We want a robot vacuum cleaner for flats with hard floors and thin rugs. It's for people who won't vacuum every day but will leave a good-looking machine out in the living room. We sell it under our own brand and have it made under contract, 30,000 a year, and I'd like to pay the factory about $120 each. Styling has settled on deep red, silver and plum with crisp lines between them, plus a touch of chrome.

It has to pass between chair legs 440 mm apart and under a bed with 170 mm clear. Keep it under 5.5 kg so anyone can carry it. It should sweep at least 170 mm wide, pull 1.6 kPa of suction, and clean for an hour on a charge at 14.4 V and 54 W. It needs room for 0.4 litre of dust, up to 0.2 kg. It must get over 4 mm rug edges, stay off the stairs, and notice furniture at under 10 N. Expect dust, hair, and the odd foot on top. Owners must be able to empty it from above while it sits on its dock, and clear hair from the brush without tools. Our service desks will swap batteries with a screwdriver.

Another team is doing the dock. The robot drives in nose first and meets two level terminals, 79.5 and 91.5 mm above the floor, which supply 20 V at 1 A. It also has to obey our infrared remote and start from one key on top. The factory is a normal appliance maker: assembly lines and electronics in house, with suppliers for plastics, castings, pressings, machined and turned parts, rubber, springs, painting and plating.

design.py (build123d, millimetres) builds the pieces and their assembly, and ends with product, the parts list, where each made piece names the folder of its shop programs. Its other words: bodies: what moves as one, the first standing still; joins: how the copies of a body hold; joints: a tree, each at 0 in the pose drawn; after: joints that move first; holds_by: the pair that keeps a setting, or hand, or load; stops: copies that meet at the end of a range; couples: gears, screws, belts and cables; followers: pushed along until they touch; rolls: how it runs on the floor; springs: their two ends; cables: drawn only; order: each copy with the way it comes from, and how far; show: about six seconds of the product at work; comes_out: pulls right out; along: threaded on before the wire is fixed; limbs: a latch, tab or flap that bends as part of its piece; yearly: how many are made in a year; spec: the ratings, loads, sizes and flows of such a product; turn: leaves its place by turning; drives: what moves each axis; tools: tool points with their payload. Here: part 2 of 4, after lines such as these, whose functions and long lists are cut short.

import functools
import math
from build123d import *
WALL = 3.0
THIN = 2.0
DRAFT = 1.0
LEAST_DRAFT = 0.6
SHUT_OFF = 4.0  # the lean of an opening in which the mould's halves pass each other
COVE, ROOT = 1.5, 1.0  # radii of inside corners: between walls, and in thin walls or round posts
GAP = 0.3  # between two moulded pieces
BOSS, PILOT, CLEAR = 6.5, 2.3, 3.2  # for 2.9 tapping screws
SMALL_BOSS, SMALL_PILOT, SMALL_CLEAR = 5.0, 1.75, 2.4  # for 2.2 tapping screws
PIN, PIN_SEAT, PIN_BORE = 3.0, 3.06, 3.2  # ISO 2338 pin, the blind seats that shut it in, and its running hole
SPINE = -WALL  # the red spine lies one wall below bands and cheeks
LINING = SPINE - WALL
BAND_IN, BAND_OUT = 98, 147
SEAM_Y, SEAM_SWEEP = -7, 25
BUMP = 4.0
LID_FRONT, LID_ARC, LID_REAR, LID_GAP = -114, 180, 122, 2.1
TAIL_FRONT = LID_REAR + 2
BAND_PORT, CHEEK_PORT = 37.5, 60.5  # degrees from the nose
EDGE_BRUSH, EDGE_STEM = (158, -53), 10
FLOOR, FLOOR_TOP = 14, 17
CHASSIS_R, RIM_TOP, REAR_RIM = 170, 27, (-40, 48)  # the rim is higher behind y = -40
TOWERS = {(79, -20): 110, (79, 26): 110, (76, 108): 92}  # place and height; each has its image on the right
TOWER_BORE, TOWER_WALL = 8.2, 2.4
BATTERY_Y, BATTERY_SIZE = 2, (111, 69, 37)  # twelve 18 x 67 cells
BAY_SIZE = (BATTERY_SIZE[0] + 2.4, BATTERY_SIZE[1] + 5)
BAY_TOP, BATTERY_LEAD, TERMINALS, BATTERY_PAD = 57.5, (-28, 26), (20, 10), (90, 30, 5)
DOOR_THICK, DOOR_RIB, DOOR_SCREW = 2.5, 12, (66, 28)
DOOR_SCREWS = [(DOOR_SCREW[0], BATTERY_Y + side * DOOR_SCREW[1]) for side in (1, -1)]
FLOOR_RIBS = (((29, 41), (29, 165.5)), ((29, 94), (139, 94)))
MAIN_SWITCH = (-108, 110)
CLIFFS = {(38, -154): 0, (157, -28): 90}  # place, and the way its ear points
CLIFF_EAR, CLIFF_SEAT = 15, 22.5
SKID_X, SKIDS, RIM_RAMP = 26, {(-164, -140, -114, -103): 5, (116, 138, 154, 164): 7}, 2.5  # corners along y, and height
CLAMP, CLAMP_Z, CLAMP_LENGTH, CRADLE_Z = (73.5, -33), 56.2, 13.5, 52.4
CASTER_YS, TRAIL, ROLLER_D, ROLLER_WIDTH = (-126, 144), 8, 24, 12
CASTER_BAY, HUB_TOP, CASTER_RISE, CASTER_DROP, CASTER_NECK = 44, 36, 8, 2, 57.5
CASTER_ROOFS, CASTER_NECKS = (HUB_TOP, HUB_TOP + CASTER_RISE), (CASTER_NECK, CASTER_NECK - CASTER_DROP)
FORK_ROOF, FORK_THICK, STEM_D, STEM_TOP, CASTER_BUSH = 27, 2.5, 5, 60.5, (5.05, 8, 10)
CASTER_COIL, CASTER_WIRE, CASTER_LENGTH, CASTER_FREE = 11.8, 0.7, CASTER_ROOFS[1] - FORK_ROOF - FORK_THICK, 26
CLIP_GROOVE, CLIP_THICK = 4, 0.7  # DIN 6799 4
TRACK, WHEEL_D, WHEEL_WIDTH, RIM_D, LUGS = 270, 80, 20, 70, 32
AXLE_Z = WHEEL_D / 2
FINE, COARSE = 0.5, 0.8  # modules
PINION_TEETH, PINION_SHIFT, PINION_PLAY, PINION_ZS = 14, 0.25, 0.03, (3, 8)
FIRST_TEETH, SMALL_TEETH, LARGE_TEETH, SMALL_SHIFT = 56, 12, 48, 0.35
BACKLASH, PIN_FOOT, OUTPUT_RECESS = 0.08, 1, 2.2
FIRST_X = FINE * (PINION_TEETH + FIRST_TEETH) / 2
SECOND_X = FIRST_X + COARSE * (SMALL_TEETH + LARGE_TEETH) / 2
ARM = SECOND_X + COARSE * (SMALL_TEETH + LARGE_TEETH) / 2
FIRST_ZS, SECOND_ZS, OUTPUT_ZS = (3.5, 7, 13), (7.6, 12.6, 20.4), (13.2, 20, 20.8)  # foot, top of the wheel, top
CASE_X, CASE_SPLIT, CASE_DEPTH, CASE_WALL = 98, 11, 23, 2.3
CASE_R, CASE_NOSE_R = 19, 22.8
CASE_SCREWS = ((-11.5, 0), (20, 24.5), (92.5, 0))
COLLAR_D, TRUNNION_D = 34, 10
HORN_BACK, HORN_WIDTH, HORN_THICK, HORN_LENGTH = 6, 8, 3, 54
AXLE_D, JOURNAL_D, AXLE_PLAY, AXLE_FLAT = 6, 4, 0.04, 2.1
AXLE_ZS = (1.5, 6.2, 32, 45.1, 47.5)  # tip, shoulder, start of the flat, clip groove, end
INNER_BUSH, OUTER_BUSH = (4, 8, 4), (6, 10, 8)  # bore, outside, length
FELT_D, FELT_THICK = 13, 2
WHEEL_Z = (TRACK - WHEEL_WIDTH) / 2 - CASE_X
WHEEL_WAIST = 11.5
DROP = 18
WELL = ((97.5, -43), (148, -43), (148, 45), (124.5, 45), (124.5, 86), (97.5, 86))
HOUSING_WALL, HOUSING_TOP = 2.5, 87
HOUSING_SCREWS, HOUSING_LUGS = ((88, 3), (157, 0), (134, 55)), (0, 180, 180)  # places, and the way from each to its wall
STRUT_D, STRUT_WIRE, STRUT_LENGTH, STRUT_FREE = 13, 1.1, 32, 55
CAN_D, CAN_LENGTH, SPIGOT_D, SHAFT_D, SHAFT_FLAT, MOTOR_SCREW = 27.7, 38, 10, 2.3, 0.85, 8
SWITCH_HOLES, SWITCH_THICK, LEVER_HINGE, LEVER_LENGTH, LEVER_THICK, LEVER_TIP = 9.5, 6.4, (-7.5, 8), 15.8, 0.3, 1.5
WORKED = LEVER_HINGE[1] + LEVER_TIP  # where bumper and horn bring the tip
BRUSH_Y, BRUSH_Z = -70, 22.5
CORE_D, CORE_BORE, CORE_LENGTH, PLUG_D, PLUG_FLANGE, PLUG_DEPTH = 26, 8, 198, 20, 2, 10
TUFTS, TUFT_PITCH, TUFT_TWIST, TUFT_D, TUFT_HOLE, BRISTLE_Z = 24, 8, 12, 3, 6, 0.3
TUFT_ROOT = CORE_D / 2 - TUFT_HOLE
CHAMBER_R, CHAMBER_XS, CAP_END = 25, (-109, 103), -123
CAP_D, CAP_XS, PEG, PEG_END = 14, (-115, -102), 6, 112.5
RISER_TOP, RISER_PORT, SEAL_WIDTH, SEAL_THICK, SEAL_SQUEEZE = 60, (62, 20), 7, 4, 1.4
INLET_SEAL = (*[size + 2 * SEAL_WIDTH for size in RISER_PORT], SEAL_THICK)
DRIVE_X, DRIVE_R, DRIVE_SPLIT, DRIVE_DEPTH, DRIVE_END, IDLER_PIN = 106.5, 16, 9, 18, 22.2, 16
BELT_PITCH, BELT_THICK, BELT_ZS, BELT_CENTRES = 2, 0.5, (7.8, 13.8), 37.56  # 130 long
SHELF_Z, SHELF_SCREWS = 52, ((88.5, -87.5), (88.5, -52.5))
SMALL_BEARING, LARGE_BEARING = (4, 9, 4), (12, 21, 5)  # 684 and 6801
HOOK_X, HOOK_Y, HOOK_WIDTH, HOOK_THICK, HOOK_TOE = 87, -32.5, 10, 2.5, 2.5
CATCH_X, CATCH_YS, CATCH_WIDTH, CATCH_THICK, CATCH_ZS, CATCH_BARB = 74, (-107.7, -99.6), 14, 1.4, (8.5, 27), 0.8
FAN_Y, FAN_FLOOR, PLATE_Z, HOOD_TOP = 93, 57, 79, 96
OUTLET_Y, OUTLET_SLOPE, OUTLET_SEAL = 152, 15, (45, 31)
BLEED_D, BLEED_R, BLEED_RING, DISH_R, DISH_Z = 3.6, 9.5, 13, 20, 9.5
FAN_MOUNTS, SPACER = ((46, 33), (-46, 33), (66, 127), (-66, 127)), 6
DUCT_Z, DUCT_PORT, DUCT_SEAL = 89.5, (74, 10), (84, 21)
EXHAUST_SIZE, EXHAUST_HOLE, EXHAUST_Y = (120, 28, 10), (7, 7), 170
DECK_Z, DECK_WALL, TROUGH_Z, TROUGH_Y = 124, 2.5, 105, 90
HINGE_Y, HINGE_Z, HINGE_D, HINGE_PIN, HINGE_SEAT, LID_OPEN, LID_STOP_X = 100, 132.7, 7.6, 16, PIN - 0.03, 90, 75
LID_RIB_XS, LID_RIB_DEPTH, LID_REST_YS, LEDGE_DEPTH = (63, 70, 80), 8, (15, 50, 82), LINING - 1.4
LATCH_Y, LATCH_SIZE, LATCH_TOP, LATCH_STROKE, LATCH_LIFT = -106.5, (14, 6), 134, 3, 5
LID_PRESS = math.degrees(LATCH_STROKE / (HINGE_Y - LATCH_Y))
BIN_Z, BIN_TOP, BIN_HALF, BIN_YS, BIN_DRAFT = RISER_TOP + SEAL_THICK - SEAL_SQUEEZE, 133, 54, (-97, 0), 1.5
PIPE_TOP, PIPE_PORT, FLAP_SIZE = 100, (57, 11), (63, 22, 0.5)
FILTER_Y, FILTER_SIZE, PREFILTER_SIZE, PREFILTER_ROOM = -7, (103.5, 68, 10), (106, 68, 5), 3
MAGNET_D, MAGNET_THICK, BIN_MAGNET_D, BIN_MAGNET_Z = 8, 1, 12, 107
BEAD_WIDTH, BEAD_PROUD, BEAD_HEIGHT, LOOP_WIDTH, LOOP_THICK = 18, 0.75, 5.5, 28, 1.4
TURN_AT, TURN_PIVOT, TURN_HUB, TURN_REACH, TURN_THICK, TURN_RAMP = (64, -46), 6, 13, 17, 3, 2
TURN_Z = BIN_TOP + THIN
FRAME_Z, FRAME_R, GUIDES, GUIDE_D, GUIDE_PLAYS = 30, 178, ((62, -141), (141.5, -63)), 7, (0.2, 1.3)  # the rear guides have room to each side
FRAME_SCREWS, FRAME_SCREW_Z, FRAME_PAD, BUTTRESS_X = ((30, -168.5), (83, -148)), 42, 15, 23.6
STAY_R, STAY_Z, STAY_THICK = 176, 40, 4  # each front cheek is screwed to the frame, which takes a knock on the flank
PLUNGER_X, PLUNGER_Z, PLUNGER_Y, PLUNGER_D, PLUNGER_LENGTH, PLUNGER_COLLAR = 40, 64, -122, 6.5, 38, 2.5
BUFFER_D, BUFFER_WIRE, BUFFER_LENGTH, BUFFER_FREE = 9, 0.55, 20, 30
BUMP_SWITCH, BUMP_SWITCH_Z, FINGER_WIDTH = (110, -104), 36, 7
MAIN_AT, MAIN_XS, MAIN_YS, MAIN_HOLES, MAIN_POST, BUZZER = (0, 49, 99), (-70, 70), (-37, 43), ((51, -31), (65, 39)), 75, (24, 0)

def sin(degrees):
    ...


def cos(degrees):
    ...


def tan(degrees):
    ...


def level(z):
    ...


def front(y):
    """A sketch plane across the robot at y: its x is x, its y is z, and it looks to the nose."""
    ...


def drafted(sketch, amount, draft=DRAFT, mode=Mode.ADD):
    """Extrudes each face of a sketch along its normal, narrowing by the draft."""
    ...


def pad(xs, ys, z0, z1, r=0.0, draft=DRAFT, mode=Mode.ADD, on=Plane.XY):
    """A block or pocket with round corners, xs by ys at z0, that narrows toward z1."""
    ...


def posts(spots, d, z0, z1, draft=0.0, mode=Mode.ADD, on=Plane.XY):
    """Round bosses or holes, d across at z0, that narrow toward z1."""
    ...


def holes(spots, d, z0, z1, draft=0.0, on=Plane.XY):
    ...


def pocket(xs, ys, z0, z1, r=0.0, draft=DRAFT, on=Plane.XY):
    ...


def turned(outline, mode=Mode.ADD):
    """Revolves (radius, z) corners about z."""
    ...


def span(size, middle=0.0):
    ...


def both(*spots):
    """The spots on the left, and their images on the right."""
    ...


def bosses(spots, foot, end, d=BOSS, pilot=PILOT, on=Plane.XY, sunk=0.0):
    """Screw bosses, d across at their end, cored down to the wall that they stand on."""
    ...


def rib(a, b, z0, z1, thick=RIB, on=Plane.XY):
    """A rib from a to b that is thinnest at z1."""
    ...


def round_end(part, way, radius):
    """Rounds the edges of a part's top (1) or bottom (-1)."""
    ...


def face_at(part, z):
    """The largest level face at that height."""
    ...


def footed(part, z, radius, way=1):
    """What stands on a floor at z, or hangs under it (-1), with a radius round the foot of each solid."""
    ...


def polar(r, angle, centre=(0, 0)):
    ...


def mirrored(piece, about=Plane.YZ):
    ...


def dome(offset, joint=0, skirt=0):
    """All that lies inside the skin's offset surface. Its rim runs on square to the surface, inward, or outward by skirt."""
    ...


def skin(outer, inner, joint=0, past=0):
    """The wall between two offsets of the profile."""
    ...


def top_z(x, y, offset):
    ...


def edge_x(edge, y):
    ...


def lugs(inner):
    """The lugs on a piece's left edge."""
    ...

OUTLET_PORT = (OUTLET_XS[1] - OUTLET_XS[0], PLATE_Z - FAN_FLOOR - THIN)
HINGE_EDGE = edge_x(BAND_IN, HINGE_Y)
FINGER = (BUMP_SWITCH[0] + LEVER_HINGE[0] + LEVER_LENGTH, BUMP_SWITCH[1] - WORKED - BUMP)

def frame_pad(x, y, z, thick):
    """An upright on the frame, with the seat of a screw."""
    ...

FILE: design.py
@functools.cache
def make_bumper_frame():
    """A crescent that floats on the chassis's four pads."""
    top, inner = FRAME_Z + WALL, ((0, -165.5), (36, -165.5), (53, -133), (68, -124), (100, -124),
        (109, -115), (124, -115), (134, -98), (134, -58), (190, -58), (190, -190), (0, -190))
    with BuildPart() as half:
        with BuildSketch(level(FRAME_Z)):
            Circle(FRAME_R)
            for first, last in ((-30, -20), (-57, -48)):  # these bear on cheek and band
                Polygon(polar(170, first), polar(190, first), polar(190, last), polar(170, last), align=None)
            Polygon(inner[::-1], align=None, mode=Mode.INTERSECT)
        extrude(amount=WALL)
        add(dome(SPINE, 180), mode=Mode.INTERSECT)
        add([frame_pad(x, y, FRAME_SCREW_Z, WALL) for x, y in FRAME_SCREWS])
        add(frame_pad(0, -STAY_R, STAY_Z, STAY_THICK).rotate(Axis.Z, CHEEK_PORT))
        posts(GUIDES, BOSS + 0.2, top, top + 7, DRAFT)
        holes(GUIDES, PILOT, FRAME_Z, top + 7, LEAST_DRAFT)
        pad(span(FINGER_WIDTH, FINGER[0]), (FINGER[1] - WALL, FINGER[1] + 0.04), top, BUMP_SWITCH_Z + SWITCH_THICK, draft=LEAST_DRAFT)
    with BuildPart() as piece:
        add([half.part, mirrored(half.part)])
        with BuildSketch(level(top)) as rim:
            with BuildLine():
                CenterArc((0, 0), FRAME_R - 4, -159, 138)
            trace(line_width=WALL)
        drafted(rim.sketch, 5)
    return piece.part


def fork_slot(x, z, y0, y1):
    """A seat for a screw that lies along y, open at the top."""
    with BuildSketch(front(y1)) as slot:
        with BuildLine():
            arc = CenterArc((x, z), CLEAR / 2, 182, 176)
            Polyline(arc @ 1, (x + CLEAR / 2 + 0.4, z + 10), (x - CLEAR / 2 - 0.4, z + 10), arc @ 0)
        make_face()
    extrude(slot.sketch, y1 - y0, mode=Mode.SUBTRACT)


def make_guide_bush():
    with BuildPart() as piece:
        turned([(CLEAR / 2, 0), (6.5, 0), (6.5, THIN), (GUIDE_D / 2, THIN), (GUIDE_D / 2, THIN + WALL - 0.1),
            (GUIDE_D / 2 - 0.4, THIN + WALL + GAP), (CLEAR / 2, THIN + WALL + GAP)])
    return piece.part


def make_plunger():
    """It carries a buffer spring, and the nose's tube slides over it.."""
    with BuildPart() as piece:
        posts([(0, 0)], 12, 0, PLUNGER_COLLAR)
        posts([(0, 0)], PLUNGER_D + 0.6, PLUNGER_COLLAR, PLUNGER_LENGTH, LEAST_DRAFT)
        chamfer(piece.edges().group_by(Axis.Z)[-1], 0.6)
        holes([(0, 0)], PILOT, 0, 16, LEAST_DRAFT)
        holes([(0, 0)], 3.2, PLUNGER_LENGTH, 18, LEAST_DRAFT)
    return piece.part


def coil(outer, wire, length):
    # A coil spring is drawn as its envelope
    with BuildPart() as piece:
        turned([(outer / 2 - wire, 0), (outer / 2, 0), (outer / 2, length), (outer / 2 - wire, length)])
    return piece.part


def make_buffer_spring():
    return coil(BUFFER_D, BUFFER_WIRE, BUFFER_LENGTH)


# ---------------------------------------------------------------- Chassis and deck

def tunnel(r, xs, lean=2, ends=DRAFT):
    """An arch about the brush's axis that stands on the chassis's underside."""
    foot = r / cos(lean) + (BRUSH_Z - FLOOR) * tan(lean)
    with BuildPart() as vault:
        with BuildSketch(Plane.YZ.offset(xs[0])):
            with BuildLine():
                arc = CenterArc((BRUSH_Y, BRUSH_Z), r, lean, 180 - 2 * lean)
                Polyline(arc @ 1, (BRUSH_Y - foot, FLOOR), (BRUSH_Y + foot, FLOOR), arc @ 0)
            make_face()
        extrude(amount=xs[1] - xs[0])
        draft(vault.faces().filter_by(Axis.X), level(FLOOR), ends)
    return vault.part


def peg_slot():
    """The way for the brush's square peg through the chamber's end wall."""
    return tunnel(PEG - 1, (CHAMBER_XS[1] - WALL, DRIVE_X + 1), SHUT_OFF, SHUT_OFF)


def well_outline(grow):
    """The left wheel's well, at the height of the axle."""
    with BuildSketch(level(AXLE_Z)) as outline:
        Polygon(WELL, align=None)
        if grow:
            offset(amount=grow, kind=Kind.INTERSECTION)
        fillet(outline.vertices(), 1.5 + grow / 2)
    return outline.sketch


def saddles():
    """The seats of the left swing arm's collar and trunnion, half in the chassis and half in the housing."""
    with BuildPart() as seats:
        posts([(ARM, AXLE_Z)], COLLAR_D + 0.4, CASE_X - 6, CASE_X + 2, on=Plane.YZ)
        posts([(ARM, AXLE_Z)], TRUNNION_D + 0.4, CASE_X + CASE_DEPTH, CASE_X + CASE_DEPTH + 9, on=Plane.YZ)
    return seats.part


def tower(spots, top, foot=FLOOR):
    """Hollow posts that are open below, with a radius round their feet."""
    widen = 2 * (top - foot) * tan(DRAFT)
    with BuildPart() as stems:
        posts(spots, TOWER_BORE + 2 * TOWER_WALL + widen, foot, top, DRAFT)
    add(footed(stems.part, foot + WALL, ROOT))
    holes(spots, TOWER_BORE + widen + 2 * COVE * tan(DRAFT), foot - COVE, top - WALL, DRAFT)


def guide_sweep(radius, z0, z1, draft, mode):
    """What a circle about each guide sweeps as the bumper slides and swings."""
    for spot, play in zip(GUIDES, GUIDE_PLAYS):
        for x, y in both(spot):
            pad(span(2 * (radius + play), x), (y - radius, y + BUMP + radius), z0, z1, radius, draft, mode)


def cliff_place(spot, side):
    return Location((side * spot[0], spot[1], FLOOR_TOP), 90 + side * (CLIFFS[spot] - 90))


def skid(corners, z):
    """A ramp beside a caster: it lifts that end over a sill that the roller could not climb."""
    with BuildPart() as ramp:
        with BuildSketch(Plane.YZ.offset(SKID_X)):
            Polygon([(y, FLOOR if k in (0, 3) else z) for k, y in enumerate(corners)], align=None)
        extrude(amount=WALL / 2, both=True)
        draft(ramp.faces().filter_by(Axis.X), Plane((0, 0, FLOOR), z_dir=(0, 0, -1)), DRAFT)
    return ramp.part


def battery_bay(wall):
    """The pack's room, with a wall so thick round it. Its rear edge is bevelled to keep 2 from the soft-mounted blower."""
    roof = BAY_TOP - WALL
    with BuildPart() as bay:
        pad(span(BAY_SIZE[0] + 2 * wall), span(BAY_SIZE[1] + 2 * wall, BATTERY_Y), FLOOR, roof + wall, 3 + wall)
        if not wall:
            round_end(bay.part, 1, COVE)
        split(bisect_by=Plane((0, BATTERY_Y + BATTERY_SIZE[1] / 2 - 1, roof), z_dir=(0, 1, 1)).offset(wall), keep=Keep.BOTTOM)
    return bay.part


@functools.cache
def make_chassis():
    riser = [size + 2 * SEAL_WIDTH + 1.6 for size in RISER_PORT]
    casters = [([(0, y)], roof, neck) for y, roof, neck in zip(CASTER_YS, CASTER_ROOFS, CASTER_NECKS)]
    with BuildPart() as drums:  # caster bays and guide pads
        for spot, roof, _ in casters:
            posts(spot, CASTER_BAY + 2 * WALL, FLOOR, roof + WALL, DRAFT)
        guide_sweep(9.7, FLOOR, FRAME_Z, DRAFT, Mode.ADD)
    with BuildPart() as walls:
        for wall in (tunnel(CHAMBER_R + WALL, (CHAMBER_XS[0] - WALL, CHAMBER_XS[1] + WALL)), battery_bay(WALL)):
            add(footed(wall, FLOOR_TOP, COVE))
        pad(span(riser[0]), span(riser[1], BRUSH_Y), BRUSH_Z, RISER_TOP, 6)
        fillet(walls.edges(Select.NEW), COVE)
        add(footed(drums.part, FLOOR_TOP, ROOT))
        posts([(0, 0)], 2 * CHASSIS_R - 1.5, FLOOR, DECK_Z, mode=Mode.INTERSECT)
    with BuildPart() as chamber:
        add(tunnel(CHAMBER_R, CHAMBER_XS))
        fillet(chamber.edges().filter_by(Axis.X, reverse=True).filter_by_position(Axis.Z, FLOOR + 1, RISER_TOP), COVE)
    with BuildPart() as throat:
        pad(span(riser[0] - 2 * WALL), span(riser[1] - 2 * WALL, BRUSH_Y), BRUSH_Z, RISER_TOP - WALL, 3)
        round_end(throat.part, 1, COVE)
    with BuildPart() as bays:
        for spot, roof, _ in casters:
            with BuildPart() as bay:
                posts(spot, CASTER_BAY, FLOOR, roof, DRAFT)
                round_end(bay.part, 1, COVE)
    with BuildPart() as uprights:  # for the bumper's plungers and frame
        pad(span(14, PLUNGER_X), (PLUNGER_Y - 0.5, PLUNGER_Y + WALL + 0.5), FLOOR_TOP - 1, PLUNGER_Z + 5, draft=LEAST_DRAFT)
        rib((PLUNGER_X + 3, PLUNGER_Y + 1.5), (PLUNGER_X + 3, BRUSH_Y - CHAMBER_R + 9), FLOOR_TOP - 1, 44, THIN)
        stop_y = FRAME_SCREWS[0][1] + WALL + BUMP - (FRAME_Z - FLOOR_TOP + 1) * tan(LEAST_DRAFT)
        rib((BUTTRESS_X, stop_y), (BUTTRESS_X, CASTER_YS[0] - 1), FLOOR_TOP - 1, FRAME_SCREW_Z + 3)  # takes the bumper's knock
    with BuildPart() as left:  # what both sides have
        drafted(well_outline(HOUSING_WALL), FLOOR - AXLE_Z, -LEAST_DRAFT)
        add(footed(left.part, FLOOR_TOP, COVE), mode=Mode.REPLACE)
        bosses(HOUSING_SCREWS, FLOOR_TOP, AXLE_Z, sunk=1)
        for spot, way in zip(HOUSING_SCREWS, HOUSING_LUGS):
            rib(polar(2.5, way, spot), polar(9.5, way, spot), FLOOR_TOP - 1, AXLE_Z - 3)
        bosses(DOOR_SCREWS, FLOOR_TOP, FLOOR_TOP + 8, sunk=1)
        bosses([(BUMP_SWITCH[0] + x, BUMP_SWITCH[1]) for x in span(SWITCH_HOLES)], FLOOR_TOP, BUMP_SWITCH_Z, SMALL_BOSS, SMALL_PILOT, sunk=1)
        bosses([polar(CLIFF_EAR, way, spot) for spot, way in CLIFFS.items()], FLOOR_TOP, CLIFF_SEAT, SMALL_BOSS, SMALL_PILOT, sunk=1)
        add(footed(uprights.part, FLOOR_TOP, ROOT))
        fork_slot(PLUNGER_X, PLUNGER_Z, PLUNGER_Y - 1, PLUNGER_Y + WALL + 1)
        add(footed(Compound([skid(*sizes) for sizes in SKIDS.items()]), FLOOR, ROOT, -1))
        rib((BAY_SIZE[0] / 2 + 1, CLAMP[1]), (CLAMP[0] - 2.5, CLAMP[1]), FLOOR_TOP - 1, CRADLE_Z)  # the harness lies on this
        bosses([CLAMP], FLOOR_TOP, CLAMP_Z, sunk=1)
        for a, b in FLOOR_RIBS:
            rib(a, b, FLOOR_TOP - 1, FLOOR_TOP + 6)
    with BuildPart() as piece:
        posts([(0, 0)], 2 * CHASSIS_R, FLOOR, REAR_RIM[1], LEAST_DRAFT)
        holes([(0, 0)], 2 * (CHASSIS_R - WALL + 0.2), REAR_RIM[1], FLOOR_TOP, LEAST_DRAFT)
        fillet(piece.edges().group_by(Axis.Z)[1].filter_by(GeomType.CIRCLE), COVE)
        pocket(span(400), (-200, REAR_RIM[0]), REAR_RIM[1], RIM_TOP)
        chamfer(piece.edges().group_by(Axis.Z)[0], RIM_RAMP)
        add([left.part, mirrored(left.part)])
        # Brush chamber and riser, battery bay, caster bays, guide pads
        add([walls.part, tunnel(CAP_D / 2 + 0.2 + WALL, (CAP_END - WALL, 0))])
        for spot, roof, neck in casters:
            with BuildPart(mode=Mode.PRIVATE) as hub:
                posts(spot, CASTER_BUSH[1] + 5, roof, roof + CASTER_BUSH[2] + 1, DRAFT)
            add(footed(hub.part, roof + WALL, ROOT))
            posts(spot, STEM_D + 5.5, roof + CASTER_BUSH[2], neck, DRAFT)
        pad(span(CASTER_BAY - 4), (CASTER_YS[1], CHASSIS_R - 2), FLOOR_TOP, CASTER_ROOFS[1] + WALL)  # the rear bay meets the rim squarely
        posts([(0, FAN_Y)], 2 * DISH_R, DISH_Z, FLOOR, -45)  # a dish leaves the soft-mounted fan motor 3.5 of room under its tabs
        posts(both(EDGE_BRUSH), 10, FLOOR, RIM_TOP + 1, DRAFT)
        posts(SHELF_SCREWS, BOSS + 0.4, BRUSH_Z + 12, SHELF_Z, LEAST_DRAFT)
        bosses(FAN_MOUNTS[:2], BAY_TOP, PLATE_Z - 2, sunk=1)
        for spot, top in TOWERS.items():
            tower(both(spot), top)
            holes(both(spot), CLEAR, top - WALL, top)
        tower(FAN_MOUNTS[2:], BAY_TOP)
        bosses(FAN_MOUNTS[2:], BAY_TOP, PLATE_Z - 2, sunk=1)
        # Their rooms
        add([chamber.part, tunnel(CAP_D / 2 + 0.2, (CAP_END, 0)), peg_slot(), throat.part, bays.part], mode=Mode.SUBTRACT)
        pocket(span(RISER_PORT[0]), span(RISER_PORT[1], BRUSH_Y), RISER_TOP - WALL, RISER_TOP, 3, 0)
        pocket((DRIVE_X - 0.3, DRIVE_X + DRIVE_END + 0.5), span(2 * DRIVE_R + 1, BRUSH_Y), FLOOR, FLOOR_TOP + COVE, 0, 0)
        holes(SHELF_SCREWS, PILOT, SHELF_Z, SHELF_Z - 9, LEAST_DRAFT)
        add(battery_bay(0), mode=Mode.SUBTRACT)
        pocket(*[span(size + 0.2, middle) for size, middle in zip(TERMINALS, BATTERY_LEAD)], BAY_TOP - WALL, BAY_TOP, 0, 0)
        tower(main_board_spots()[:2], MAIN_POST, BAY_TOP - WALL)  # the board and its gyro stand on the chassis, clear of the blower
        tower(main_board_spots()[2:], MAIN_POST)
        bosses(main_board_spots(), MAIN_POST, MAIN_AT[2], sunk=1)
        holes([(0, FAN_Y)], 2 * DISH_R - WALL, DISH_Z + WALL, FLOOR_TOP, -45)
        for spot, roof, neck in casters:
            holes(spot, CASTER_BUSH[1] - 0.09, roof, roof + CASTER_BUSH[2])
            holes(spot, STEM_D + 0.7, roof + CASTER_BUSH[2], neck, LEAST_DRAFT)
        pocket(span(CASTER_BAY - 4 - 2 * WALL), (CASTER_YS[1], CHASSIS_R - 4.5), FLOOR, CASTER_ROOFS[1], 2)
        guide_sweep(6.7, FLOOR, FRAME_Z - WALL, DRAFT, Mode.SUBTRACT)
        guide_sweep(GUIDE_D / 2, FRAME_Z - WALL, FRAME_Z, 0, Mode.SUBTRACT)
        for side in (1, -1):  # windows for the guard's catches and hooks
            pocket(span(CATCH_WIDTH + 0.6, side * CATCH_X), (CATCH_YS[0] - 0.1, CATCH_YS[1] + 0.3), FLOOR, FLOOR_TOP + COVE, 0, 0)
            pocket(span(HOOK_WIDTH + 0.6, side * HOOK_X), (HOOK_Y - 8, HOOK_Y + 0.2), FLOOR, FLOOR_TOP + COVE, 0, 0)
        with BuildPart(mode=Mode.PRIVATE) as well:
            drafted(well_outline(0), FLOOR - AXLE_Z, LEAST_DRAFT)
            add(saddles())
        add([well.part, mirrored(well.part)], mode=Mode.SUBTRACT)
        holes(both(*DOOR_SCREWS), PILOT, FLOOR, FLOOR_TOP)
        holes(both(CLAMP), 3.6, FLOOR, FLOOR + 14, DRAFT)  # cores the boss
        holes(both(EDGE_BRUSH), 4.1, FLOOR, FLOOR + EDGE_STEM + 1.5, LEAST_DRAFT)
        pocket(span(19.2, MAIN_SWITCH[0]), span(12.9, MAIN_SWITCH[1]), FLOOR, FLOOR_TOP + COVE, 0, 0)  # the cut-out for a 21 x 15 rocker switch
        for spot in CLIFFS:
            for side in (1, -1):
                pocket(span(16.4), span(6.4), 0, -WALL, 1, 0, Plane(cliff_place(spot, side)))
                pocket(span(20.2), span(11.2), 0, COVE, 1.1, 0, Plane(cliff_place(spot, side)))  # the sensor's seat stays flat
    return piece.part


def make_cable_clamp():
    """It reaches from its screw toward -x, over the harness."""
    with BuildPart() as piece:
        pad((-CLAMP_LENGTH, 4), span(8), 0, WALL, 3)
        holes([(0, 0)], CLEAR, 0, WALL)
    return piece.part


def make_battery_door():
    """A tray: its two deep ribs carry the pack to four screws."""
    with BuildPart() as piece:
        with BuildSketch():
            RectangleRounded(2 * DOOR_SCREW[0] + 10, BATTERY_SIZE[1] + 10, 5)
        extrude(amount=DOOR_THICK)
        for x in span(BATTERY_SIZE[0] + 0.6):
            rib((x, -25), (x, 25), DOOR_THICK, DOOR_THICK + 3, 1.2)
        for y in span(BATTERY_SIZE[1] + 2.4):
            rib((1 - BATTERY_SIZE[0] / 2, y), (BATTERY_SIZE[0] / 2 - 1, y), DOOR_THICK, DOOR_THICK + DOOR_RIB, 1.6)
        holes(both(*[(x, y - BATTERY_Y) for x, y in DOOR_SCREWS]), CLEAR, 0, DOOR_THICK)
    return piece.part


def sheet(size, hole=None, r=2.0):
    """A die-cut piece: width, length and thickness, with a window."""
    with BuildPart() as piece:
        with BuildSketch():
            RectangleRounded(*size[:2], r)
            if hole:
                RectangleRounded(*hole, r, mode=Mode.SUBTRACT)
        extrude(amount=size[2])
    return piece.part


def make_battery_pad():
    """Soft foam, squeezed 30%: about 11 N on the pack."""
    return sheet(BATTERY_PAD)


def deck_outline(inset):
    with BuildSketch(level(DECK_Z)) as outline:
        corner = [(edge_x(BAND_IN + 4 - inset, y), y) for y in (-130, 0, TAIL_FRONT + 4.5 - inset)]
        with BuildLine():
            left, right = ThreePointArc(corner), ThreePointArc([(-x, y) for x, y in corner])
            Line(left @ 0, right @ 0)
            Line(left @ 1, right @ 1)
        make_face()
        with Locations((0, LID_FRONT + LID_ARC)):
            Circle(LID_ARC - 2.5 - inset, mode=Mode.INTERSECT)
        fillet(outline.vertices(), 5 - inset)
    return outline.sketch


def duct_notch():
    """The opening in the well's rear wall, through which the bin meets the blower."""
    with BuildPart() as notch:
        pad(span(DUCT_SEAL[0] + 11), (-3.5, 12), BAY_TOP, BIN_MAGNET_Z + 6, draft=SHUT_OFF)
    return notch.part


def pressed(shape):
    """Where a shape that goes with the lid lies when the lid is pushed down to work its latch."""
    return shape.rotate(Axis((0, HINGE_Y, HINGE_Z), (1, 0, 0)), LID_PRESS)


@functools.cache
def make_deck():
    floor, well_floor, rear = DECK_Z + DECK_WALL, BAY_TOP + DECK_WALL, TAIL_FRONT + 10
    stop_y = HINGE_Y + top_z(LID_STOP_X + 1.3, LID_REAR, LINING) - HINGE_Z
    cove, grow, nose_wall = DECK_WALL / 2, 1 + DECK_WALL, BIN_YS[0] - 0.05
    with BuildPart() as trough:
        pad(span(300), (TROUGH_Y - DECK_WALL, rear), DECK_Z, TROUGH_Z)
        add(footed(trough.part, DECK_Z, cove, -1), mode=Mode.REPLACE)
        drafted(deck_outline(0), TROUGH_Z - DECK_Z, mode=Mode.INTERSECT)
    with BuildPart() as tray:
        drafted(deck_outline(DECK_WALL).moved(Pos(0, 0, DECK_WALL)), 30, -DRAFT)
        over_trough = split(bisect_by=front(TROUGH_Y), keep=Keep.BOTTOM, mode=Mode.PRIVATE)
        round_end(tray.part, -1, cove)
        add(over_trough)
    with BuildPart() as well:  # its front wall holds the bin against the outlet seal
        pad(span(2 * (BIN_HALF + grow)), (nose_wall - DECK_WALL, BIN_YS[1] + grow), BAY_TOP, DECK_Z, 8.5, -BIN_DRAFT)
    with BuildPart() as well_room:
        pad(span(2 * (BIN_HALF + 1)), (nose_wall, BIN_YS[1] + 1), well_floor, floor, 6, -BIN_DRAFT)
        round_end(well_room.part, -1, cove)
    with BuildPart() as trough_room:
        drafted(deck_outline(DECK_WALL).moved(Pos(0, 0, DECK_WALL)), TROUGH_Z - DECK_Z)
        pad(span(300), (TROUGH_Y, rear), floor, TROUGH_Z + DECK_WALL, mode=Mode.INTERSECT)
        fillet(trough_room.edges().filter_by_position(Axis.Z, TROUGH_Z, DECK_Z), cove)
    with BuildPart() as under_lid:
        add(pressed(skin(3, LEDGE_DEPTH, 90)))
        pad(span(300), (-200, SEAM_Y + BUMP + 1), DECK_Z, 160, draft=-DRAFT, mode=Mode.INTERSECT)
    with BuildPart() as under_tail:
        add(skin(1, LINING, 0))
        pad(span(300), (TAIL_FRONT - GAP, 200), DECK_Z, 160, draft=-DRAFT, mode=Mode.INTERSECT)
    with BuildPart() as rests:  # a foot on the lid comes down on these and on the front rim, not on the hinge
        for y in LID_REST_YS:
            for side in (1, -1):
                rib((side * (LID_RIB_XS[0] - 3), y), (side * (LID_RIB_XS[-1] + 3), y), floor - 1, 145, DECK_WALL)
        add(pressed(dome(LINING - LID_RIB_DEPTH, 90)), mode=Mode.INTERSECT)
    with BuildPart() as piece:
        drafted(deck_outline(0), 30)
        for side in (1, -1):
            pad((side * (HINGE_EDGE + 3), side * (HINGE_EDGE + 7)), span(HINGE_D + 1, HINGE_Y), DECK_Z, 145)
        add(tray.part, mode=Mode.SUBTRACT)
        add(dome(SPINE, 90), mode=Mode.INTERSECT)
        add([under_lid.part, under_tail.part], mode=Mode.SUBTRACT)
        add(trough.part)
        add(trough_room.part, mode=Mode.SUBTRACT)
        add([*footed(rests.part, floor, ROOT), *lugs("deck"), *map(mirrored, lugs("deck"))])
        # The bin's well
        add(footed(well.part, DECK_Z, cove, -1))
        add(well_room.part, mode=Mode.SUBTRACT)
        for x in span(2 * BIN_HALF - 12):
            rib((x, BIN_YS[0] + 8), (x, BIN_YS[1] - 8), well_floor, BIN_Z)
        pocket(*[span(size + 2 * SEAL_WIDTH + 2, middle) for size, middle in zip(RISER_PORT, (0, BRUSH_Y))], BAY_TOP, well_floor, 5, 0)
        pocket(span(LOOP_WIDTH + 2), (BIN_YS[0] - 4.5, BIN_YS[1] + 4.5), floor, floor - 1.2)  # for the loops of the bin's cover
        add(duct_notch(), mode=Mode.SUBTRACT)
        posts(both(TURN_AT), TURN_PIVOT + 3, floor, TURN_Z - 0.7, DRAFT)
        posts(both(TURN_AT), TURN_PIVOT, TURN_Z - 0.7, TURN_Z + TURN_THICK + 0.05)
        holes(both(TURN_AT), PILOT, TURN_Z + TURN_THICK + 0.05, floor, LEAST_DRAFT)
        # Screw bosses, the lid's pin holes and stops, the latch's hole
        for spot, top in TOWERS.items():
            bosses(both(spot), DECK_Z if spot[1] < TROUGH_Y else TROUGH_Z, top, sunk=1)
        holes([(HINGE_Y, HINGE_Z)], HINGE_SEAT, -BAND_IN, BAND_IN, on=Plane.YZ)
        for x in span(2 * LID_STOP_X):
            rib((x, TROUGH_Y - 1), (x, stop_y + 0.1), TROUGH_Z + 1, DECK_Z - 6, DECK_WALL)
        holes([polar(5, 60 * k, (BUZZER[0], MAIN_AT[1] + BUZZER[1])) for k in range(6)], 3, DECK_Z, floor)  # for the buzzer's sound
        pocket(span(LATCH_SIZE[0] + 5), (LID_FRONT, LATCH_Y), floor, 160, 0, -DRAFT)
        pocket(span(LATCH_SIZE[0] + 0.2), span(LATCH_SIZE[1] + 0.2, LATCH_Y), DECK_Z, floor, 0, 0)
    return piece.part


# ---------------------------------------------------------------- Bin

def bin_grow(z):
    return (z - BIN_Z) * tan(BIN_DRAFT)


def bin_body(inset, z0, z1, draft=-BIN_DRAFT, mode=Mode.ADD):
    grow = bin_grow(z0) - inset
    pad(span(2 * (BIN_HALF + grow)), (BIN_YS[0] - grow, BIN_YS[1] + grow), z0, z1, 5 + grow, draft, mode)


def bin_back(z):
    """The bin's rear face, looking at the blower: its y is up."""
    return Plane((0, BIN_YS[1] + bin_grow(z), z), (-1, 0, 0), (0, cos(BIN_DRAFT), -sin(BIN_DRAFT)))


def bin_ports(reach):
    """The outlet and the magnet's pocket, which one slide forms."""
    with BuildPart() as ports:
        pad(span(DUCT_PORT[0]), span(DUCT_PORT[1], DUCT_Z), -BIN_YS[1] - bin_grow(DUCT_Z) + THIN + 0.5, -reach, 2, 0, on=Plane.XZ)
        posts([(0, BIN_MAGNET_Z)], BIN_MAGNET_D + 0.2, -BIN_YS[1] - bin_grow(BIN_MAGNET_Z) + MAGNET_THICK, -reach, on=Plane.XZ)
    return ports.part


FILTER_SEAT = FILTER_Y + 1.4
BIN_ENDS = [(y + way * bin_grow(BIN_TOP), way) for y, way in zip(BIN_YS, (-1, 1))]  # front and rear wall at the rim, and the way out


@functools.cache
def make_bin():
    pipe = [span(size, middle) for size, middle in zip(RISER_PORT, (0, BRUSH_Y))]
    ahead = FILTER_Y - FILTER_SIZE[2] - PREFILTER_ROOM - 1.4
    with BuildPart() as guides:  # the prefilter presses the filter on the rear ones, which close round it with the cover's rib
        for y in (FILTER_SEAT, ahead):
            for side in (1, -1):
                rib((side * (BIN_HALF - 7), y), (side * (BIN_HALF + 4), y), BIN_Z + THIN, BIN_TOP - 3.15, 1.2)
        rib((-BIN_HALF, FILTER_SEAT), (BIN_HALF, FILTER_SEAT), BIN_Z + THIN, BIN_Z + THIN + 4, 2.2)
        bin_body(THIN / 2, BIN_Z, BIN_TOP, mode=Mode.INTERSECT)
    with BuildPart() as bore:
        pad(*pipe, BIN_Z, PIPE_TOP - THIN, 2)
        round_end(bore.part, 1, ROOT)
    with BuildPart() as piece:
        bin_body(0, BIN_Z, BIN_TOP)
        round_end(piece.part, -1, ROOT + THIN)
        bin_body(THIN, BIN_Z + THIN, BIN_TOP, mode=Mode.SUBTRACT)
        pad(*[(a - THIN, b + THIN) for a, b in pipe], BIN_Z, PIPE_TOP, 4)
        fillet(face_at(piece.part, BIN_Z + THIN).edges(), ROOT)
        add(bore.part, mode=Mode.SUBTRACT)
        pocket(span(PIPE_PORT[0]), span(PIPE_PORT[1], BRUSH_Y + 3), PIPE_TOP - THIN, PIPE_TOP, 1.5, 0)
        add(guides.part)
        fillet(piece.edges(Select.NEW).filter_by(lambda edge: 0.7 < abs(edge.center().Y - ahead) < THIN), 0.8)  # the filter's seat stays square
        for y, way in BIN_ENDS:
            pad(span(BEAD_WIDTH), (y - way, y + way * BEAD_PROUD), BIN_TOP, BIN_TOP - BEAD_HEIGHT, draft=LEAST_DRAFT)
        add(bin_ports(5), mode=Mode.SUBTRACT)
    return piece.part


def loop_eyes():
    """The eyes of the cover's two loops, which drop over the bin's beads."""
    with BuildPart() as eyes:
        for y, way in BIN_ENDS:
            pad(span(BEAD_WIDTH + 2), (y - way * 0.6, y + way * 8), BIN_TOP + THIN, BIN_TOP - BEAD_HEIGHT - 0.15, draft=SHUT_OFF)
    return eyes.part

def make_bin_cover():
    middle, foot = sum(BIN_YS) / 2 + 8, BIN_TOP - BEAD_HEIGHT - 1.7
    with BuildPart() as piece:
        bin_body(0, BIN_TOP, BIN_TOP + THIN, 0)
        with BuildPart(mode=Mode.PRIVATE) as plug:
            bin_body(THIN + 0.1, BIN_TOP - 3, BIN_TOP)
            bin_body(THIN + 1.3, BIN_TOP - 3, BIN_TOP, DRAFT, Mode.SUBTRACT)
        add(plug.part)
        reach = BIN_HALF + bin_grow(BIN_TOP) - THIN - 0.7
        rib((-reach, FILTER_SEAT), (reach, FILTER_SEAT), BIN_TOP, BIN_TOP - 3, 1.2)
        rib((-25, middle), (25, middle), BIN_TOP + THIN, BIN_TOP + THIN + 8, 1.6)  # the grip
        for y, way in BIN_ENDS:
            inner, outer = y + way * 0.1, y + way * (0.1 + LOOP_THICK)
            pad(span(LOOP_WIDTH), (y - way, outer), BIN_TOP, BIN_TOP + THIN, draft=0)
            pad(span(LOOP_WIDTH), (inner, outer), BIN_TOP, foot, draft=LEAST_DRAFT)
            chamfer(min(piece.edges().filter_by(Axis.X), key=lambda edge: edge.distance_to((0, inner, foot))), 0.7)  # the lead-in
        add(loop_eyes(), mode=Mode.SUBTRACT)
    return piece.part


def make_bin_latch():
    """A turn button that holds the bin down on its seal; it points to -x."""
    with BuildPart() as piece:
        with BuildSketch(level(TURN_RAMP)) as outline:
            SlotCenterPoint((-(TURN_REACH - TURN_HUB / 2) / 2, 0), (0, 0), TURN_HUB)
        extrude(amount=TURN_THICK - TURN_RAMP)
        drafted(outline.sketch, -TURN_RAMP, 60)  # the ramp is higher than the bin stands on its unsqueezed seal
        posts([(0, 0)], TURN_HUB - 1, 0, TURN_RAMP)
        rib((1.5 - TURN_REACH, 0), (-5.5, 0), TURN_THICK, TURN_THICK + 3, 1.5)
        holes([(0, 0)], TURN_PIVOT + GAP, 0, TURN_THICK)
    return piece.part


def make_inlet_flap():
    return sheet(FLAP_SIZE)


def make_inlet_seal():
    """Closed-cell foam, squeezed 35%: about 27 N, which the latches hold."""
    return sheet(INLET_SEAL, RISER_PORT, 4)


def make_outlet_seal():
    return sheet((*DUCT_SEAL, SEAL_THICK), DUCT_PORT)


def make_prefilter():
    """Open-cell foam on the filter's frame: the two are changed as one cartridge."""
    return sheet(PREFILTER_SIZE)


def make_exhaust_foam():
    return sheet(EXHAUST_SIZE, EXHAUST_HOLE)


def make_exhaust_seal():
    return sheet((*OUTLET_SEAL, SEAL_THICK), OUTLET_PORT)


# ---------------------------------------------------------------- Casters

def make_caster_fork():
    cheek, axle = ROLLER_WIDTH / 2 + 0.4, (TRAIL, ROLLER_D / 2)
    with BuildPart() as leg:
        with BuildSketch(Plane.YZ.offset(cheek)):
            with BuildLine():
                arc = CenterArc(axle, 4.5, 215, 135)
                Polyline(arc @ 1, (TRAIL + 7, FORK_ROOF), (-TRAIL, FORK_ROOF), arc @ 0)
            make_face()
        extrude(amount=3.4)
        draft(leg.faces().filter_by(Axis.X), Plane((0, 0, FORK_ROOF), z_dir=(0, 0, -1)), LEAST_DRAFT)
    with BuildPart() as piece:
        posts([(0, 0)], CASTER_BAY - 4, FORK_ROOF, FORK_ROOF + FORK_THICK)
        posts([(0, 0)], STEM_D + 4.4, FORK_ROOF, HUB_TOP - 0.05, DRAFT)
        add([leg.part, mirrored(leg.part)])
        for end in (FORK_ROOF, HUB_TOP):
            holes([(0, 0)], STEM_D - 0.1, (FORK_ROOF + HUB_TOP) / 2, end, -LEAST_DRAFT)
        holes([axle], PIN - 0.08, -ROLLER_WIDTH, ROLLER_WIDTH, on=Plane.YZ)
    return piece.part


def make_caster_roller():
    r, half = ROLLER_D / 2, ROLLER_WIDTH / 2
    with BuildPart() as piece:
        with BuildSketch(Plane.XZ):
            with BuildLine():
                tread = ThreePointArc((r - 1, -half), (r, 0), (r - 1, half))
                side = [(r - 3, half), (r - 3.2, 1.2), (3.7, 1.2), (3.5, half), (PIN_BORE / 2, half)]
                Polyline(tread @ 1, *side, *[(x, -z) for x, z in side[::-1]], tread @ 0)
            make_face()
        revolve(axis=Axis.Z)
    return piece.part


def make_caster_spring():
    return coil(CASTER_COIL, CASTER_WIRE, CASTER_LENGTH)


STEM_HEAD, STEM_GROOVE = (9, 1.8), (CASTER_NECK + 0.2, CASTER_NECK + 0.25 + CLIP_THICK)


def make_caster_stem():
    r, (low, high) = STEM_D / 2, STEM_GROOVE
    with BuildPart() as piece:
        turned([(0, FORK_ROOF - STEM_HEAD[1]), (STEM_HEAD[0] / 2, FORK_ROOF - STEM_HEAD[1]), (STEM_HEAD[0] / 2, FORK_ROOF), (r, FORK_ROOF),
                (r, low), (CLIP_GROOVE / 2, low), (CLIP_GROOVE / 2, high), (r, high), (r, STEM_TOP - 0.4), (r - 0.4, STEM_TOP), (0, STEM_TOP)])
    return piece.part


# ---------------------------------------------------------------- Wheel drives

def teeth(module, count, shift, z0, z1, phase=0.0):
    """Adds a 20 degree involute wheel; phase is in pitches from a tooth on +x."""
    pitch, involute = module * count / 2, lambda a: math.degrees(math.tan(a) - a)
    base, root, tip = pitch * cos(20), pitch - (1.25 - shift) * module, pitch + (1 + shift) * module
    half = math.degrees((module * (math.pi / 2 + 2 * shift * tan(20)) - BACKLASH) / (2 * pitch)) + involute(math.radians(20))
    start = max(base, root)
    flank = [(r, half - involute(math.acos(base / r))) for r in (start, (start + tip) / 2, tip)]
    with BuildSketch(level(z0)) as outline:
        with BuildLine():
            for k in range(count):
                at, step = 360 * (k + phase) / count, 360 / count
                ThreePointArc([polar(r, at - a) for r, a in flank])
                Line(polar(tip, at - flank[2][1]), polar(tip, at + flank[2][1]))
                ThreePointArc([polar(r, at + a) for r, a in flank])
                Polyline([polar(r, at + a) for r, a in dict.fromkeys(((start, flank[0][1]), (root, flank[0][1]),
                    (root, step - flank[0][1]), (start, step - flank[0][1])))])
        make_face()
    extrude(outline.sketch, z1 - z0, dir=(0, 0, 1))


def recess(r0, r1, z0, z1):
    """Cores a ring out of a wheel, from its face at z0 down to its web at z1."""
    lean = abs(z1 - z0) * tan(2)
    turned([(r0, z0), (r1, z0), (r1 - lean, z1), (r0 + lean, z1)], Mode.SUBTRACT)


def flatted(d, flat, press, z):
    """The hole for a shaft with a flat, so much tighter than the shaft."""
    with BuildSketch(level(z)) as hole:
        Circle((d - press) / 2)
        with Locations((flat - press / 2, 0)):
            Rectangle(d, d, align=(Align.MIN, Align.CENTER), mode=Mode.SUBTRACT)
    return hole.sketch


@functools.cache
def make_pinion():
    foot, top = PINION_ZS
    with BuildPart() as piece:
        teeth(FINE, PINION_TEETH, PINION_SHIFT, foot, top)
        extrude(flatted(SHAFT_D, SHAFT_FLAT, -PINION_PLAY, foot), top - foot, mode=Mode.SUBTRACT)
    return piece.part


@functools.cache
def make_first_gear():
    foot, step, top = FIRST_ZS
    with BuildPart() as piece:
        teeth(FINE, FIRST_TEETH, -PINION_SHIFT, foot, step, 0.5)
        teeth(COARSE, SMALL_TEETH, SMALL_SHIFT, step, top)
        recess(3.4, 11.5, foot, step - THIN)
        holes([(0, 0)], PIN_BORE, foot, top)
    return piece.part


@functools.cache
def make_second_gear():
    foot, step, top = SECOND_ZS
    with BuildPart() as piece:
        teeth(COARSE, LARGE_TEETH, -SMALL_SHIFT, foot, step, 0.5)
        teeth(COARSE, SMALL_TEETH, SMALL_SHIFT, step, top)
        recess(3.6, 15.7, foot, step - THIN)
        holes([(0, 0)], PIN_BORE + 0.6, top, top - 3, 2)  # holds grease
        holes([(0, 0)], PIN_BORE, foot, top)
    return piece.part


@functools.cache
def make_output_gear():
    foot, step, top = OUTPUT_ZS
    with BuildPart() as piece:
        teeth(COARSE, LARGE_TEETH, -SMALL_SHIFT, foot, step, 0.5)
        recess(5.4, 15.7, foot, foot + OUTPUT_RECESS)
        recess(5.4, 15.7, step, step - OUTPUT_RECESS)
        posts([(0, 0)], 10, step, top)
        holes([(0, 0)], AXLE_D - AXLE_PLAY - 0.08, foot, top)
    return piece.part


def make_axle():
    (tip, shoulder, flat, groove, end), r, small = AXLE_ZS, (AXLE_D - AXLE_PLAY) / 2, (JOURNAL_D - AXLE_PLAY) / 2
    with BuildPart() as piece:
        turned([(0, tip), (small - 0.3, tip), (small, tip + 0.3), (small, shoulder), (r - 0.3, shoulder),
            (r, shoulder + 0.3), (r, groove), (CLIP_GROOVE / 2, groove),
                (CLIP_GROOVE / 2, groove + 0.8), (r, groove + 0.8), (r, end - 0.4), (r - 0.4, end), (0, end)])
        pocket((AXLE_FLAT, AXLE_D), span(2 * AXLE_D), flat, end, 0, 0)
    return piece.part


def case_outline(inset, z, ears=False):
    """The gearcase seen along the axle."""
    small, large = CASE_R - inset, CASE_NOSE_R - inset
    lean = 90 + math.degrees(math.asin((large - small) / SECOND_X))
    with BuildSketch(level(z)) as outline:
        with BuildLine():
            CenterArc((0, 0), small, lean, 360 - 2 * lean)
            CenterArc((ARM, 0), large, -90, 180)
            for side in (1, -1):
                Line(polar(small, side * lean), polar(large, side * lean, (SECOND_X, 0)))
                CenterArc((SECOND_X, 0), large, side * 90, side * (lean - 90))
                Line((SECOND_X, side * large), (ARM, side * large))
        make_face()
    return outline.sketch


def case_ears(end):
    """The two outer screw lugs, from the split to z = end."""
    for (x, y), way in zip(CASE_SCREWS[1:], (-90, 180)):
        posts([(x, y)], BOSS + 0.5, CASE_SPLIT, end, LEAST_DRAFT)
        rib((x, y), polar(5.2, way, (x, y)), CASE_SPLIT, end - math.copysign(0.5, end - CASE_SPLIT), WALL)


def spring_tongue(end):
    pad(span(STRUT_D - 2 * STRUT_WIRE - 1.6, SECOND_X), (CASE_NOSE_R - 1, CASE_NOSE_R + 5), CASE_SPLIT, end, 1, 0)


def motor_seat(centre):
    """The spigot and screw holes of a 385 motor, in a plate that lies on z = 0."""
    holes([centre], SPIGOT_D + 0.1, 0, THIN)
    holes([(centre[0], centre[1] + y) for y in span(2 * MOTOR_SCREW)], 2.7, 0, THIN)


@functools.cache
def make_right_gearcase():
    with BuildPart() as studs:  # for the gears' pins, the axle's bush and one screw
        for x, top in ((FIRST_X, FIRST_ZS[0]), (SECOND_X, SECOND_ZS[0])):
            posts([(x, 0)], BOSS, THIN, top - 0.2, DRAFT)
        posts([(ARM, 0)], INNER_BUSH[1] + 4.2, THIN, THIN + INNER_BUSH[2], DRAFT)
        posts(CASE_SCREWS[:1], BOSS, THIN, CASE_SPLIT, LEAST_DRAFT)
    with BuildPart() as piece:
        drafted(case_outline(0, CASE_SPLIT), -CASE_SPLIT)
        case_ears(1)
        spring_tongue(CASE_SPLIT - THIN)
        with BuildSketch(level(CASE_SPLIT)):  # the horn ends the drop, and works the wheel-drop switch there
            Polygon((-HORN_BACK - HORN_WIDTH, HORN_LENGTH), (1.5 - CASE_R, 4), (6, 16), (-HORN_BACK, 36), (-HORN_BACK, HORN_LENGTH), align=None)
        extrude(amount=HORN_THICK, dir=(0, 0, -1))
        drafted(case_outline(CASE_WALL, CASE_SPLIT), THIN - CASE_SPLIT, mode=Mode.SUBTRACT)
        fillet(face_at(piece.part, THIN).edges(), ROOT)
        drafted(case_outline(CASE_WALL / 2, CASE_SPLIT), -1.6, 0, Mode.SUBTRACT)  # the lap
        posts([(0, 0)], COLLAR_D, 0, -7, LEAST_DRAFT)
        holes([(0, 0)], CAN_D + 1, -7, 0, LEAST_DRAFT)
        motor_seat((0, 0))
        add(footed(studs.part, THIN, ROOT))
        for x, top in ((FIRST_X, FIRST_ZS[0]), (SECOND_X, SECOND_ZS[0])):
            holes([(x, 0)], PIN_SEAT, PIN_FOOT, top)
        holes([(ARM, 0)], INNER_BUSH[1] - 0.08, THIN, THIN + INNER_BUSH[2])
        holes([(ARM, 0)], JOURNAL_D + 1, 1, THIN)
        holes(CASE_SCREWS, PILOT, CASE_SPLIT, THIN, LEAST_DRAFT)
    return piece.part


def make_left_gearcase():
    return mirrored(make_right_gearcase(), Plane.XZ)


CASE_ROOF = CASE_DEPTH - THIN
BUSH_LIP = CASE_ROOF + OUTER_BUSH[2] + 1.2


@functools.cache
def make_right_gear_cover():
    with BuildPart() as piece:
        drafted(case_outline(0, CASE_SPLIT), CASE_DEPTH - CASE_SPLIT)
        case_ears(CASE_DEPTH)
        spring_tongue(CASE_SPLIT + THIN)
        drafted(case_outline(CASE_WALL / 2 + 0.1, CASE_SPLIT), -1.4, 0)  # the lap
        drafted(case_outline(CASE_WALL, CASE_SPLIT - 1.4), CASE_ROOF - CASE_SPLIT + 1.4, mode=Mode.SUBTRACT)
        fillet(face_at(piece.part, CASE_ROOF).edges(), ROOT)
        posts([(0, 0)], TRUNNION_D + 4, CASE_DEPTH, WELL[3][0] - CASE_X - 0.4)
        posts([(0, 0)], TRUNNION_D, CASE_DEPTH + 3, CASE_DEPTH + 8, LEAST_DRAFT)
        holes([(0, 0)], TRUNNION_D - 4, CASE_DEPTH + 8, CASE_DEPTH, DRAFT)
        for x, top in ((FIRST_X, FIRST_ZS[2]), (SECOND_X, SECOND_ZS[2])):
            posts([(x, 0)], BOSS, CASE_ROOF, top + 0.2, DRAFT)
            posts([(x, 0)], BOSS, CASE_DEPTH, CASE_DEPTH + 1.2)
            holes([(x, 0)], PIN_SEAT + 2 * (CASE_DEPTH - top) * tan(LEAST_DRAFT), top, CASE_DEPTH + 0.2, LEAST_DRAFT)
        posts([(ARM, 0)], OUTER_BUSH[1] + 4.4, CASE_DEPTH, BUSH_LIP, DRAFT)
        holes([(ARM, 0)], OUTER_BUSH[1] - 0.09, CASE_ROOF, CASE_ROOF + OUTER_BUSH[2])
        holes([(ARM, 0)], AXLE_D + 0.8, CASE_ROOF, BUSH_LIP)
        posts(CASE_SCREWS[:1], BOSS + 0.3, CASE_ROOF, CASE_SPLIT, LEAST_DRAFT)
        holes(CASE_SCREWS, CLEAR + 0.2, CASE_SPLIT, CASE_DEPTH, LEAST_DRAFT)
    return piece.part


def make_left_gear_cover():
    return mirrored(make_right_gear_cover(), Plane.XZ)


def make_felt_washer():
    with BuildPart() as piece:
        with BuildSketch():
            Circle(FELT_D / 2)
            Circle(AXLE_D / 2, mode=Mode.SUBTRACT)
        extrude(amount=FELT_THICK)
    return piece.part


@functools.cache
def make_wheel():
    r, middle, hub, web = RIM_D / 2, WHEEL_WIDTH / 2, AXLE_ZS[2] - WHEEL_Z, AXLE_ZS[3] - WHEEL_Z - 0.1
    with BuildPart() as piece:
        turned([(0, hub), (5.4, hub), (5.6, web - 2.5), (r - 2.8, web - 2.5), (r - 2.5, 0), (r - 0.2, 0), (r, middle - 1.2),
            (r + 1.5, middle - 1.2), (r + 1.5, middle + 1.2), (r, middle + 1.2),
                (r - 0.2, WHEEL_WIDTH), (r - 2.5, WHEEL_WIDTH), (r - 2.7, web), (0, web)])
        fillet([*face_at(piece.part, web - 2.5).edges(), *face_at(piece.part, web).edges()], ROOT)
        for k in range(6):
            rib(polar(5, 60 * k), polar(r - 2, 60 * k), web - 2.4, hub + 2, 1.4)
        for way in (1, -1):  # tight at its waist by what the draft opens it at its ends
            drafted(flatted(AXLE_D - AXLE_PLAY, AXLE_FLAT, 0.14, WHEEL_WAIST), way * middle, -LEAST_DRAFT, Mode.SUBTRACT)
    return piece.part


@functools.cache
def make_tyre():
    r, step = WHEEL_D / 2, 360 / LUGS
    with BuildPart() as piece:
        with BuildSketch(level(WHEEL_WIDTH / 2)) as tread:
            Circle(r)
            with PolarLocations(r, LUGS, step / 2):
                Trapezoid(4, 3.6, 70, rotation=90, mode=Mode.SUBTRACT)
        for way in (1, -1):
            drafted(tread.sketch, way * WHEEL_WIDTH / 2)
        holes([(0, 0)], RIM_D - 2, 0, WHEEL_WIDTH)
        add(make_wheel(), mode=Mode.SUBTRACT)
    return piece.part


def make_wheel_spring():
    return coil(STRUT_D, STRUT_WIRE, STRUT_LENGTH)


STRUT = (CASE_X + CASE_SPLIT, ARM - SECOND_X)
STRUT_FOOT = AXLE_Z + CASE_NOSE_R


def horn_y(z):
    """Where the horn's front face stands at that height when the wheel has dropped."""
    return ARM + HORN_BACK / cos(DROP) - (z - AXLE_Z) * tan(DROP)


DROP_SWITCH = (STRUT[0] - THIN + LEVER_LENGTH + LEVER_HINGE[0], horn_y(HOUSING_TOP + SWITCH_THICK - 1.3) - WORKED)


def wheel_arch(top, mode):
    """The housing seen from the side: round over the wheel, flat behind it."""
    r = top - AXLE_Z
    with BuildSketch(Plane.YZ.offset(80)) as profile:
        with BuildLine():
            arc = CenterArc((0, AXLE_Z), r, 90, 90)
            Polyline(arc @ 1, (100, AXLE_Z), (100, top), arc @ 0)
        make_face()
    extrude(profile.sketch, 80, dir=(1, 0, 0), mode=mode)


@functools.cache
def make_left_wheel_housing():
    roof, seat = HOUSING_TOP - HOUSING_WALL, STRUT_FOOT + STRUT_LENGTH
    slot = horn_y(HOUSING_TOP), ARM + HORN_BACK + HORN_WIDTH + 2
    switch_screws = [(DROP_SWITCH[0] + x, DROP_SWITCH[1]) for x in span(SWITCH_HOLES)]
    with BuildPart() as room:
        drafted(well_outline(0), 50, LEAST_DRAFT)
        wheel_arch(roof, Mode.INTERSECT)
        ceiling = room.faces().filter_by(lambda face: face.normal_at().Z > 0.2)
        fillet([edge for edge in ceiling.edges() if sum(edge in face.edges() for face in ceiling) == 1], ROOT)
    with BuildPart() as piece:
        drafted(well_outline(HOUSING_WALL), 50, LEAST_DRAFT)
        wheel_arch(HOUSING_TOP, Mode.INTERSECT)
        with BuildSketch(level(AXLE_Z)):
            for (x, y), way in zip(HOUSING_SCREWS, HOUSING_LUGS):
                SlotCenterPoint(polar(6, way, (x, y)), (x, y), 14)
        extrude(amount=WALL)
        fillet(piece.edges(Select.NEW).group_by(Axis.Z)[-1].filter_by_position(Axis.Y, *span(20)), ROOT)
        posts([STRUT], STRUT_D + 9, roof, seat + HOUSING_WALL, DRAFT)
        fillet(piece.edges(Select.NEW), ROOT)
        add([room.part, saddles()], mode=Mode.SUBTRACT)
        holes([STRUT], STRUT_D + 4, roof, seat, DRAFT)
        fillet(face_at(piece.part, seat).edges(), ROOT)
        posts([STRUT], STRUT_D - 2 * STRUT_WIRE - 0.8, seat, seat - 6, 5)
        holes([STRUT], 6, seat + HOUSING_WALL, seat - 4, 5)
        rib((WELL[0][0] - 0.5, 3), (STRUT[0] + 8, 3), roof + 0.5, STRUT_FOOT, 2.2)  # the upper stop
        pocket(span(HORN_THICK + 2.4, STRUT[0] - HORN_THICK / 2), slot, roof, HOUSING_TOP, 0, 0)  # its end is the lower stop
        posts(switch_screws, SMALL_BOSS, roof, roof - 5, DRAFT)
        holes(switch_screws, SMALL_PILOT, HOUSING_TOP, roof - 5)
        holes(HOUSING_SCREWS, CLEAR, AXLE_Z, AXLE_Z + WALL)
    return piece.part


def make_right_wheel_housing():
    return mirrored(make_left_wheel_housing())


# ---------------------------------------------------------------- Brush

def tuft_spots():
    """Angle and place along the core of each tuft: two V-shaped rows, whose ends lead and sweep toward the riser."""
    steps = [k - (TUFTS - 1) / 2 for k in range(TUFTS)]
    return [(180 * row + TUFT_TWIST * abs(k), TUFT_PITCH * (k + (row - 0.5) / 2)) for row in (0, 1) for k in steps]


def tuft_place(angle, z):
    return Location(Plane((*polar(TUFT_ROOT, angle), z), (0, 0, 1), (*polar(1, angle), 0)))


def make_brush_core():
    with BuildPart() as piece:
        with BuildSketch():
            Circle(CORE_D / 2)
            Circle(CORE_BORE / 2, mode=Mode.SUBTRACT)
        extrude(amount=CORE_LENGTH / 2, both=True)
        with BuildPart(mode=Mode.PRIVATE) as hole:  # blind and two diameters deep, for a tuft and its staple
            turned([(0, -TUFT_D / 2 / tan(59)), (TUFT_D / 2, 0), (TUFT_D / 2, TUFT_HOLE + 1), (0, TUFT_HOLE + 1)])
        with Locations([tuft_place(*spot) for spot in tuft_spots()]):
            add(hole.part, mode=Mode.SUBTRACT)
    return piece.part


def core_plug():
    """A flange on z = 0, small enough to clear the guard's sloped ends, with a spigot below it."""
    r = CORE_BORE / 2 - 0.03
    turned([(0, -PLUG_DEPTH), (r - 0.6, -PLUG_DEPTH), (r - 0.1, 0.5 - PLUG_DEPTH), (r, 0), (PLUG_D / 2, 0), (PLUG_D / 2, PLUG_FLANGE), (0, PLUG_FLANGE)])


def make_drive_plug():
    length = PEG_END - CORE_LENGTH / 2
    with BuildPart() as piece:
        core_plug()
        pad(span(PEG + 0.15), span(PEG + 0.15), PLUG_FLANGE, length, 0.8, LEAST_DRAFT)
        chamfer(piece.faces().sort_by(Axis.Z)[-1].edges(), 0.5)
        holes([(0, 0)], 3.2, -PLUG_DEPTH, length - THIN, LEAST_DRAFT)
    return piece.part


def make_idle_plug():
    with BuildPart() as piece:
        core_plug()
        posts([(0, 0)], 5.8, PLUG_FLANGE, -CAP_XS[1] - CORE_LENGTH / 2)
        holes([(0, 0)], SMALL_BEARING[0] - 0.06, -PLUG_DEPTH, PLUG_FLANGE + 1)
        holes([(0, 0)], SMALL_BEARING[0] + 0.5, -PLUG_DEPTH, -PLUG_DEPTH / 2, LEAST_DRAFT)
    return piece.part


def make_bearing_cap():
    length, r, seat = CAP_XS[1] - CAP_XS[0], CAP_D / 2, SMALL_BEARING[1] / 2 - 0.045
    with BuildPart() as piece:
        turned([(seat + 0.3, 0), (r + 0.1, 0), (r - 0.05, length - 0.5), (r - 0.55, length), (0, length), (0, length - THIN),
            (seat - 0.8, length - THIN), (seat - 0.6, SMALL_BEARING[2]), (seat, SMALL_BEARING[2]), (seat, 0.3)])
    return piece.part


def pulley_r(grooves):
    return grooves * BELT_PITCH / math.pi / 2 - BELT_THICK / 2


def pulley(grooves, z0, z1):
    """Adds a pulley for a 2GT belt: each groove is 0.78 deep, and flares from its round floor to 1.4 at the rim."""
    with BuildSketch(level(z0)) as outline:
        Circle(pulley_r(grooves))
        with PolarLocations(pulley_r(grooves) - 0.2, grooves, 180 / grooves):
            Circle(0.58, mode=Mode.SUBTRACT)
            Polygon((-0.2, -0.53), (0.3, -0.77), (0.3, 0.77), (-0.2, 0.53), align=None, mode=Mode.SUBTRACT)
    extrude(outline.sketch, z1 - z0)
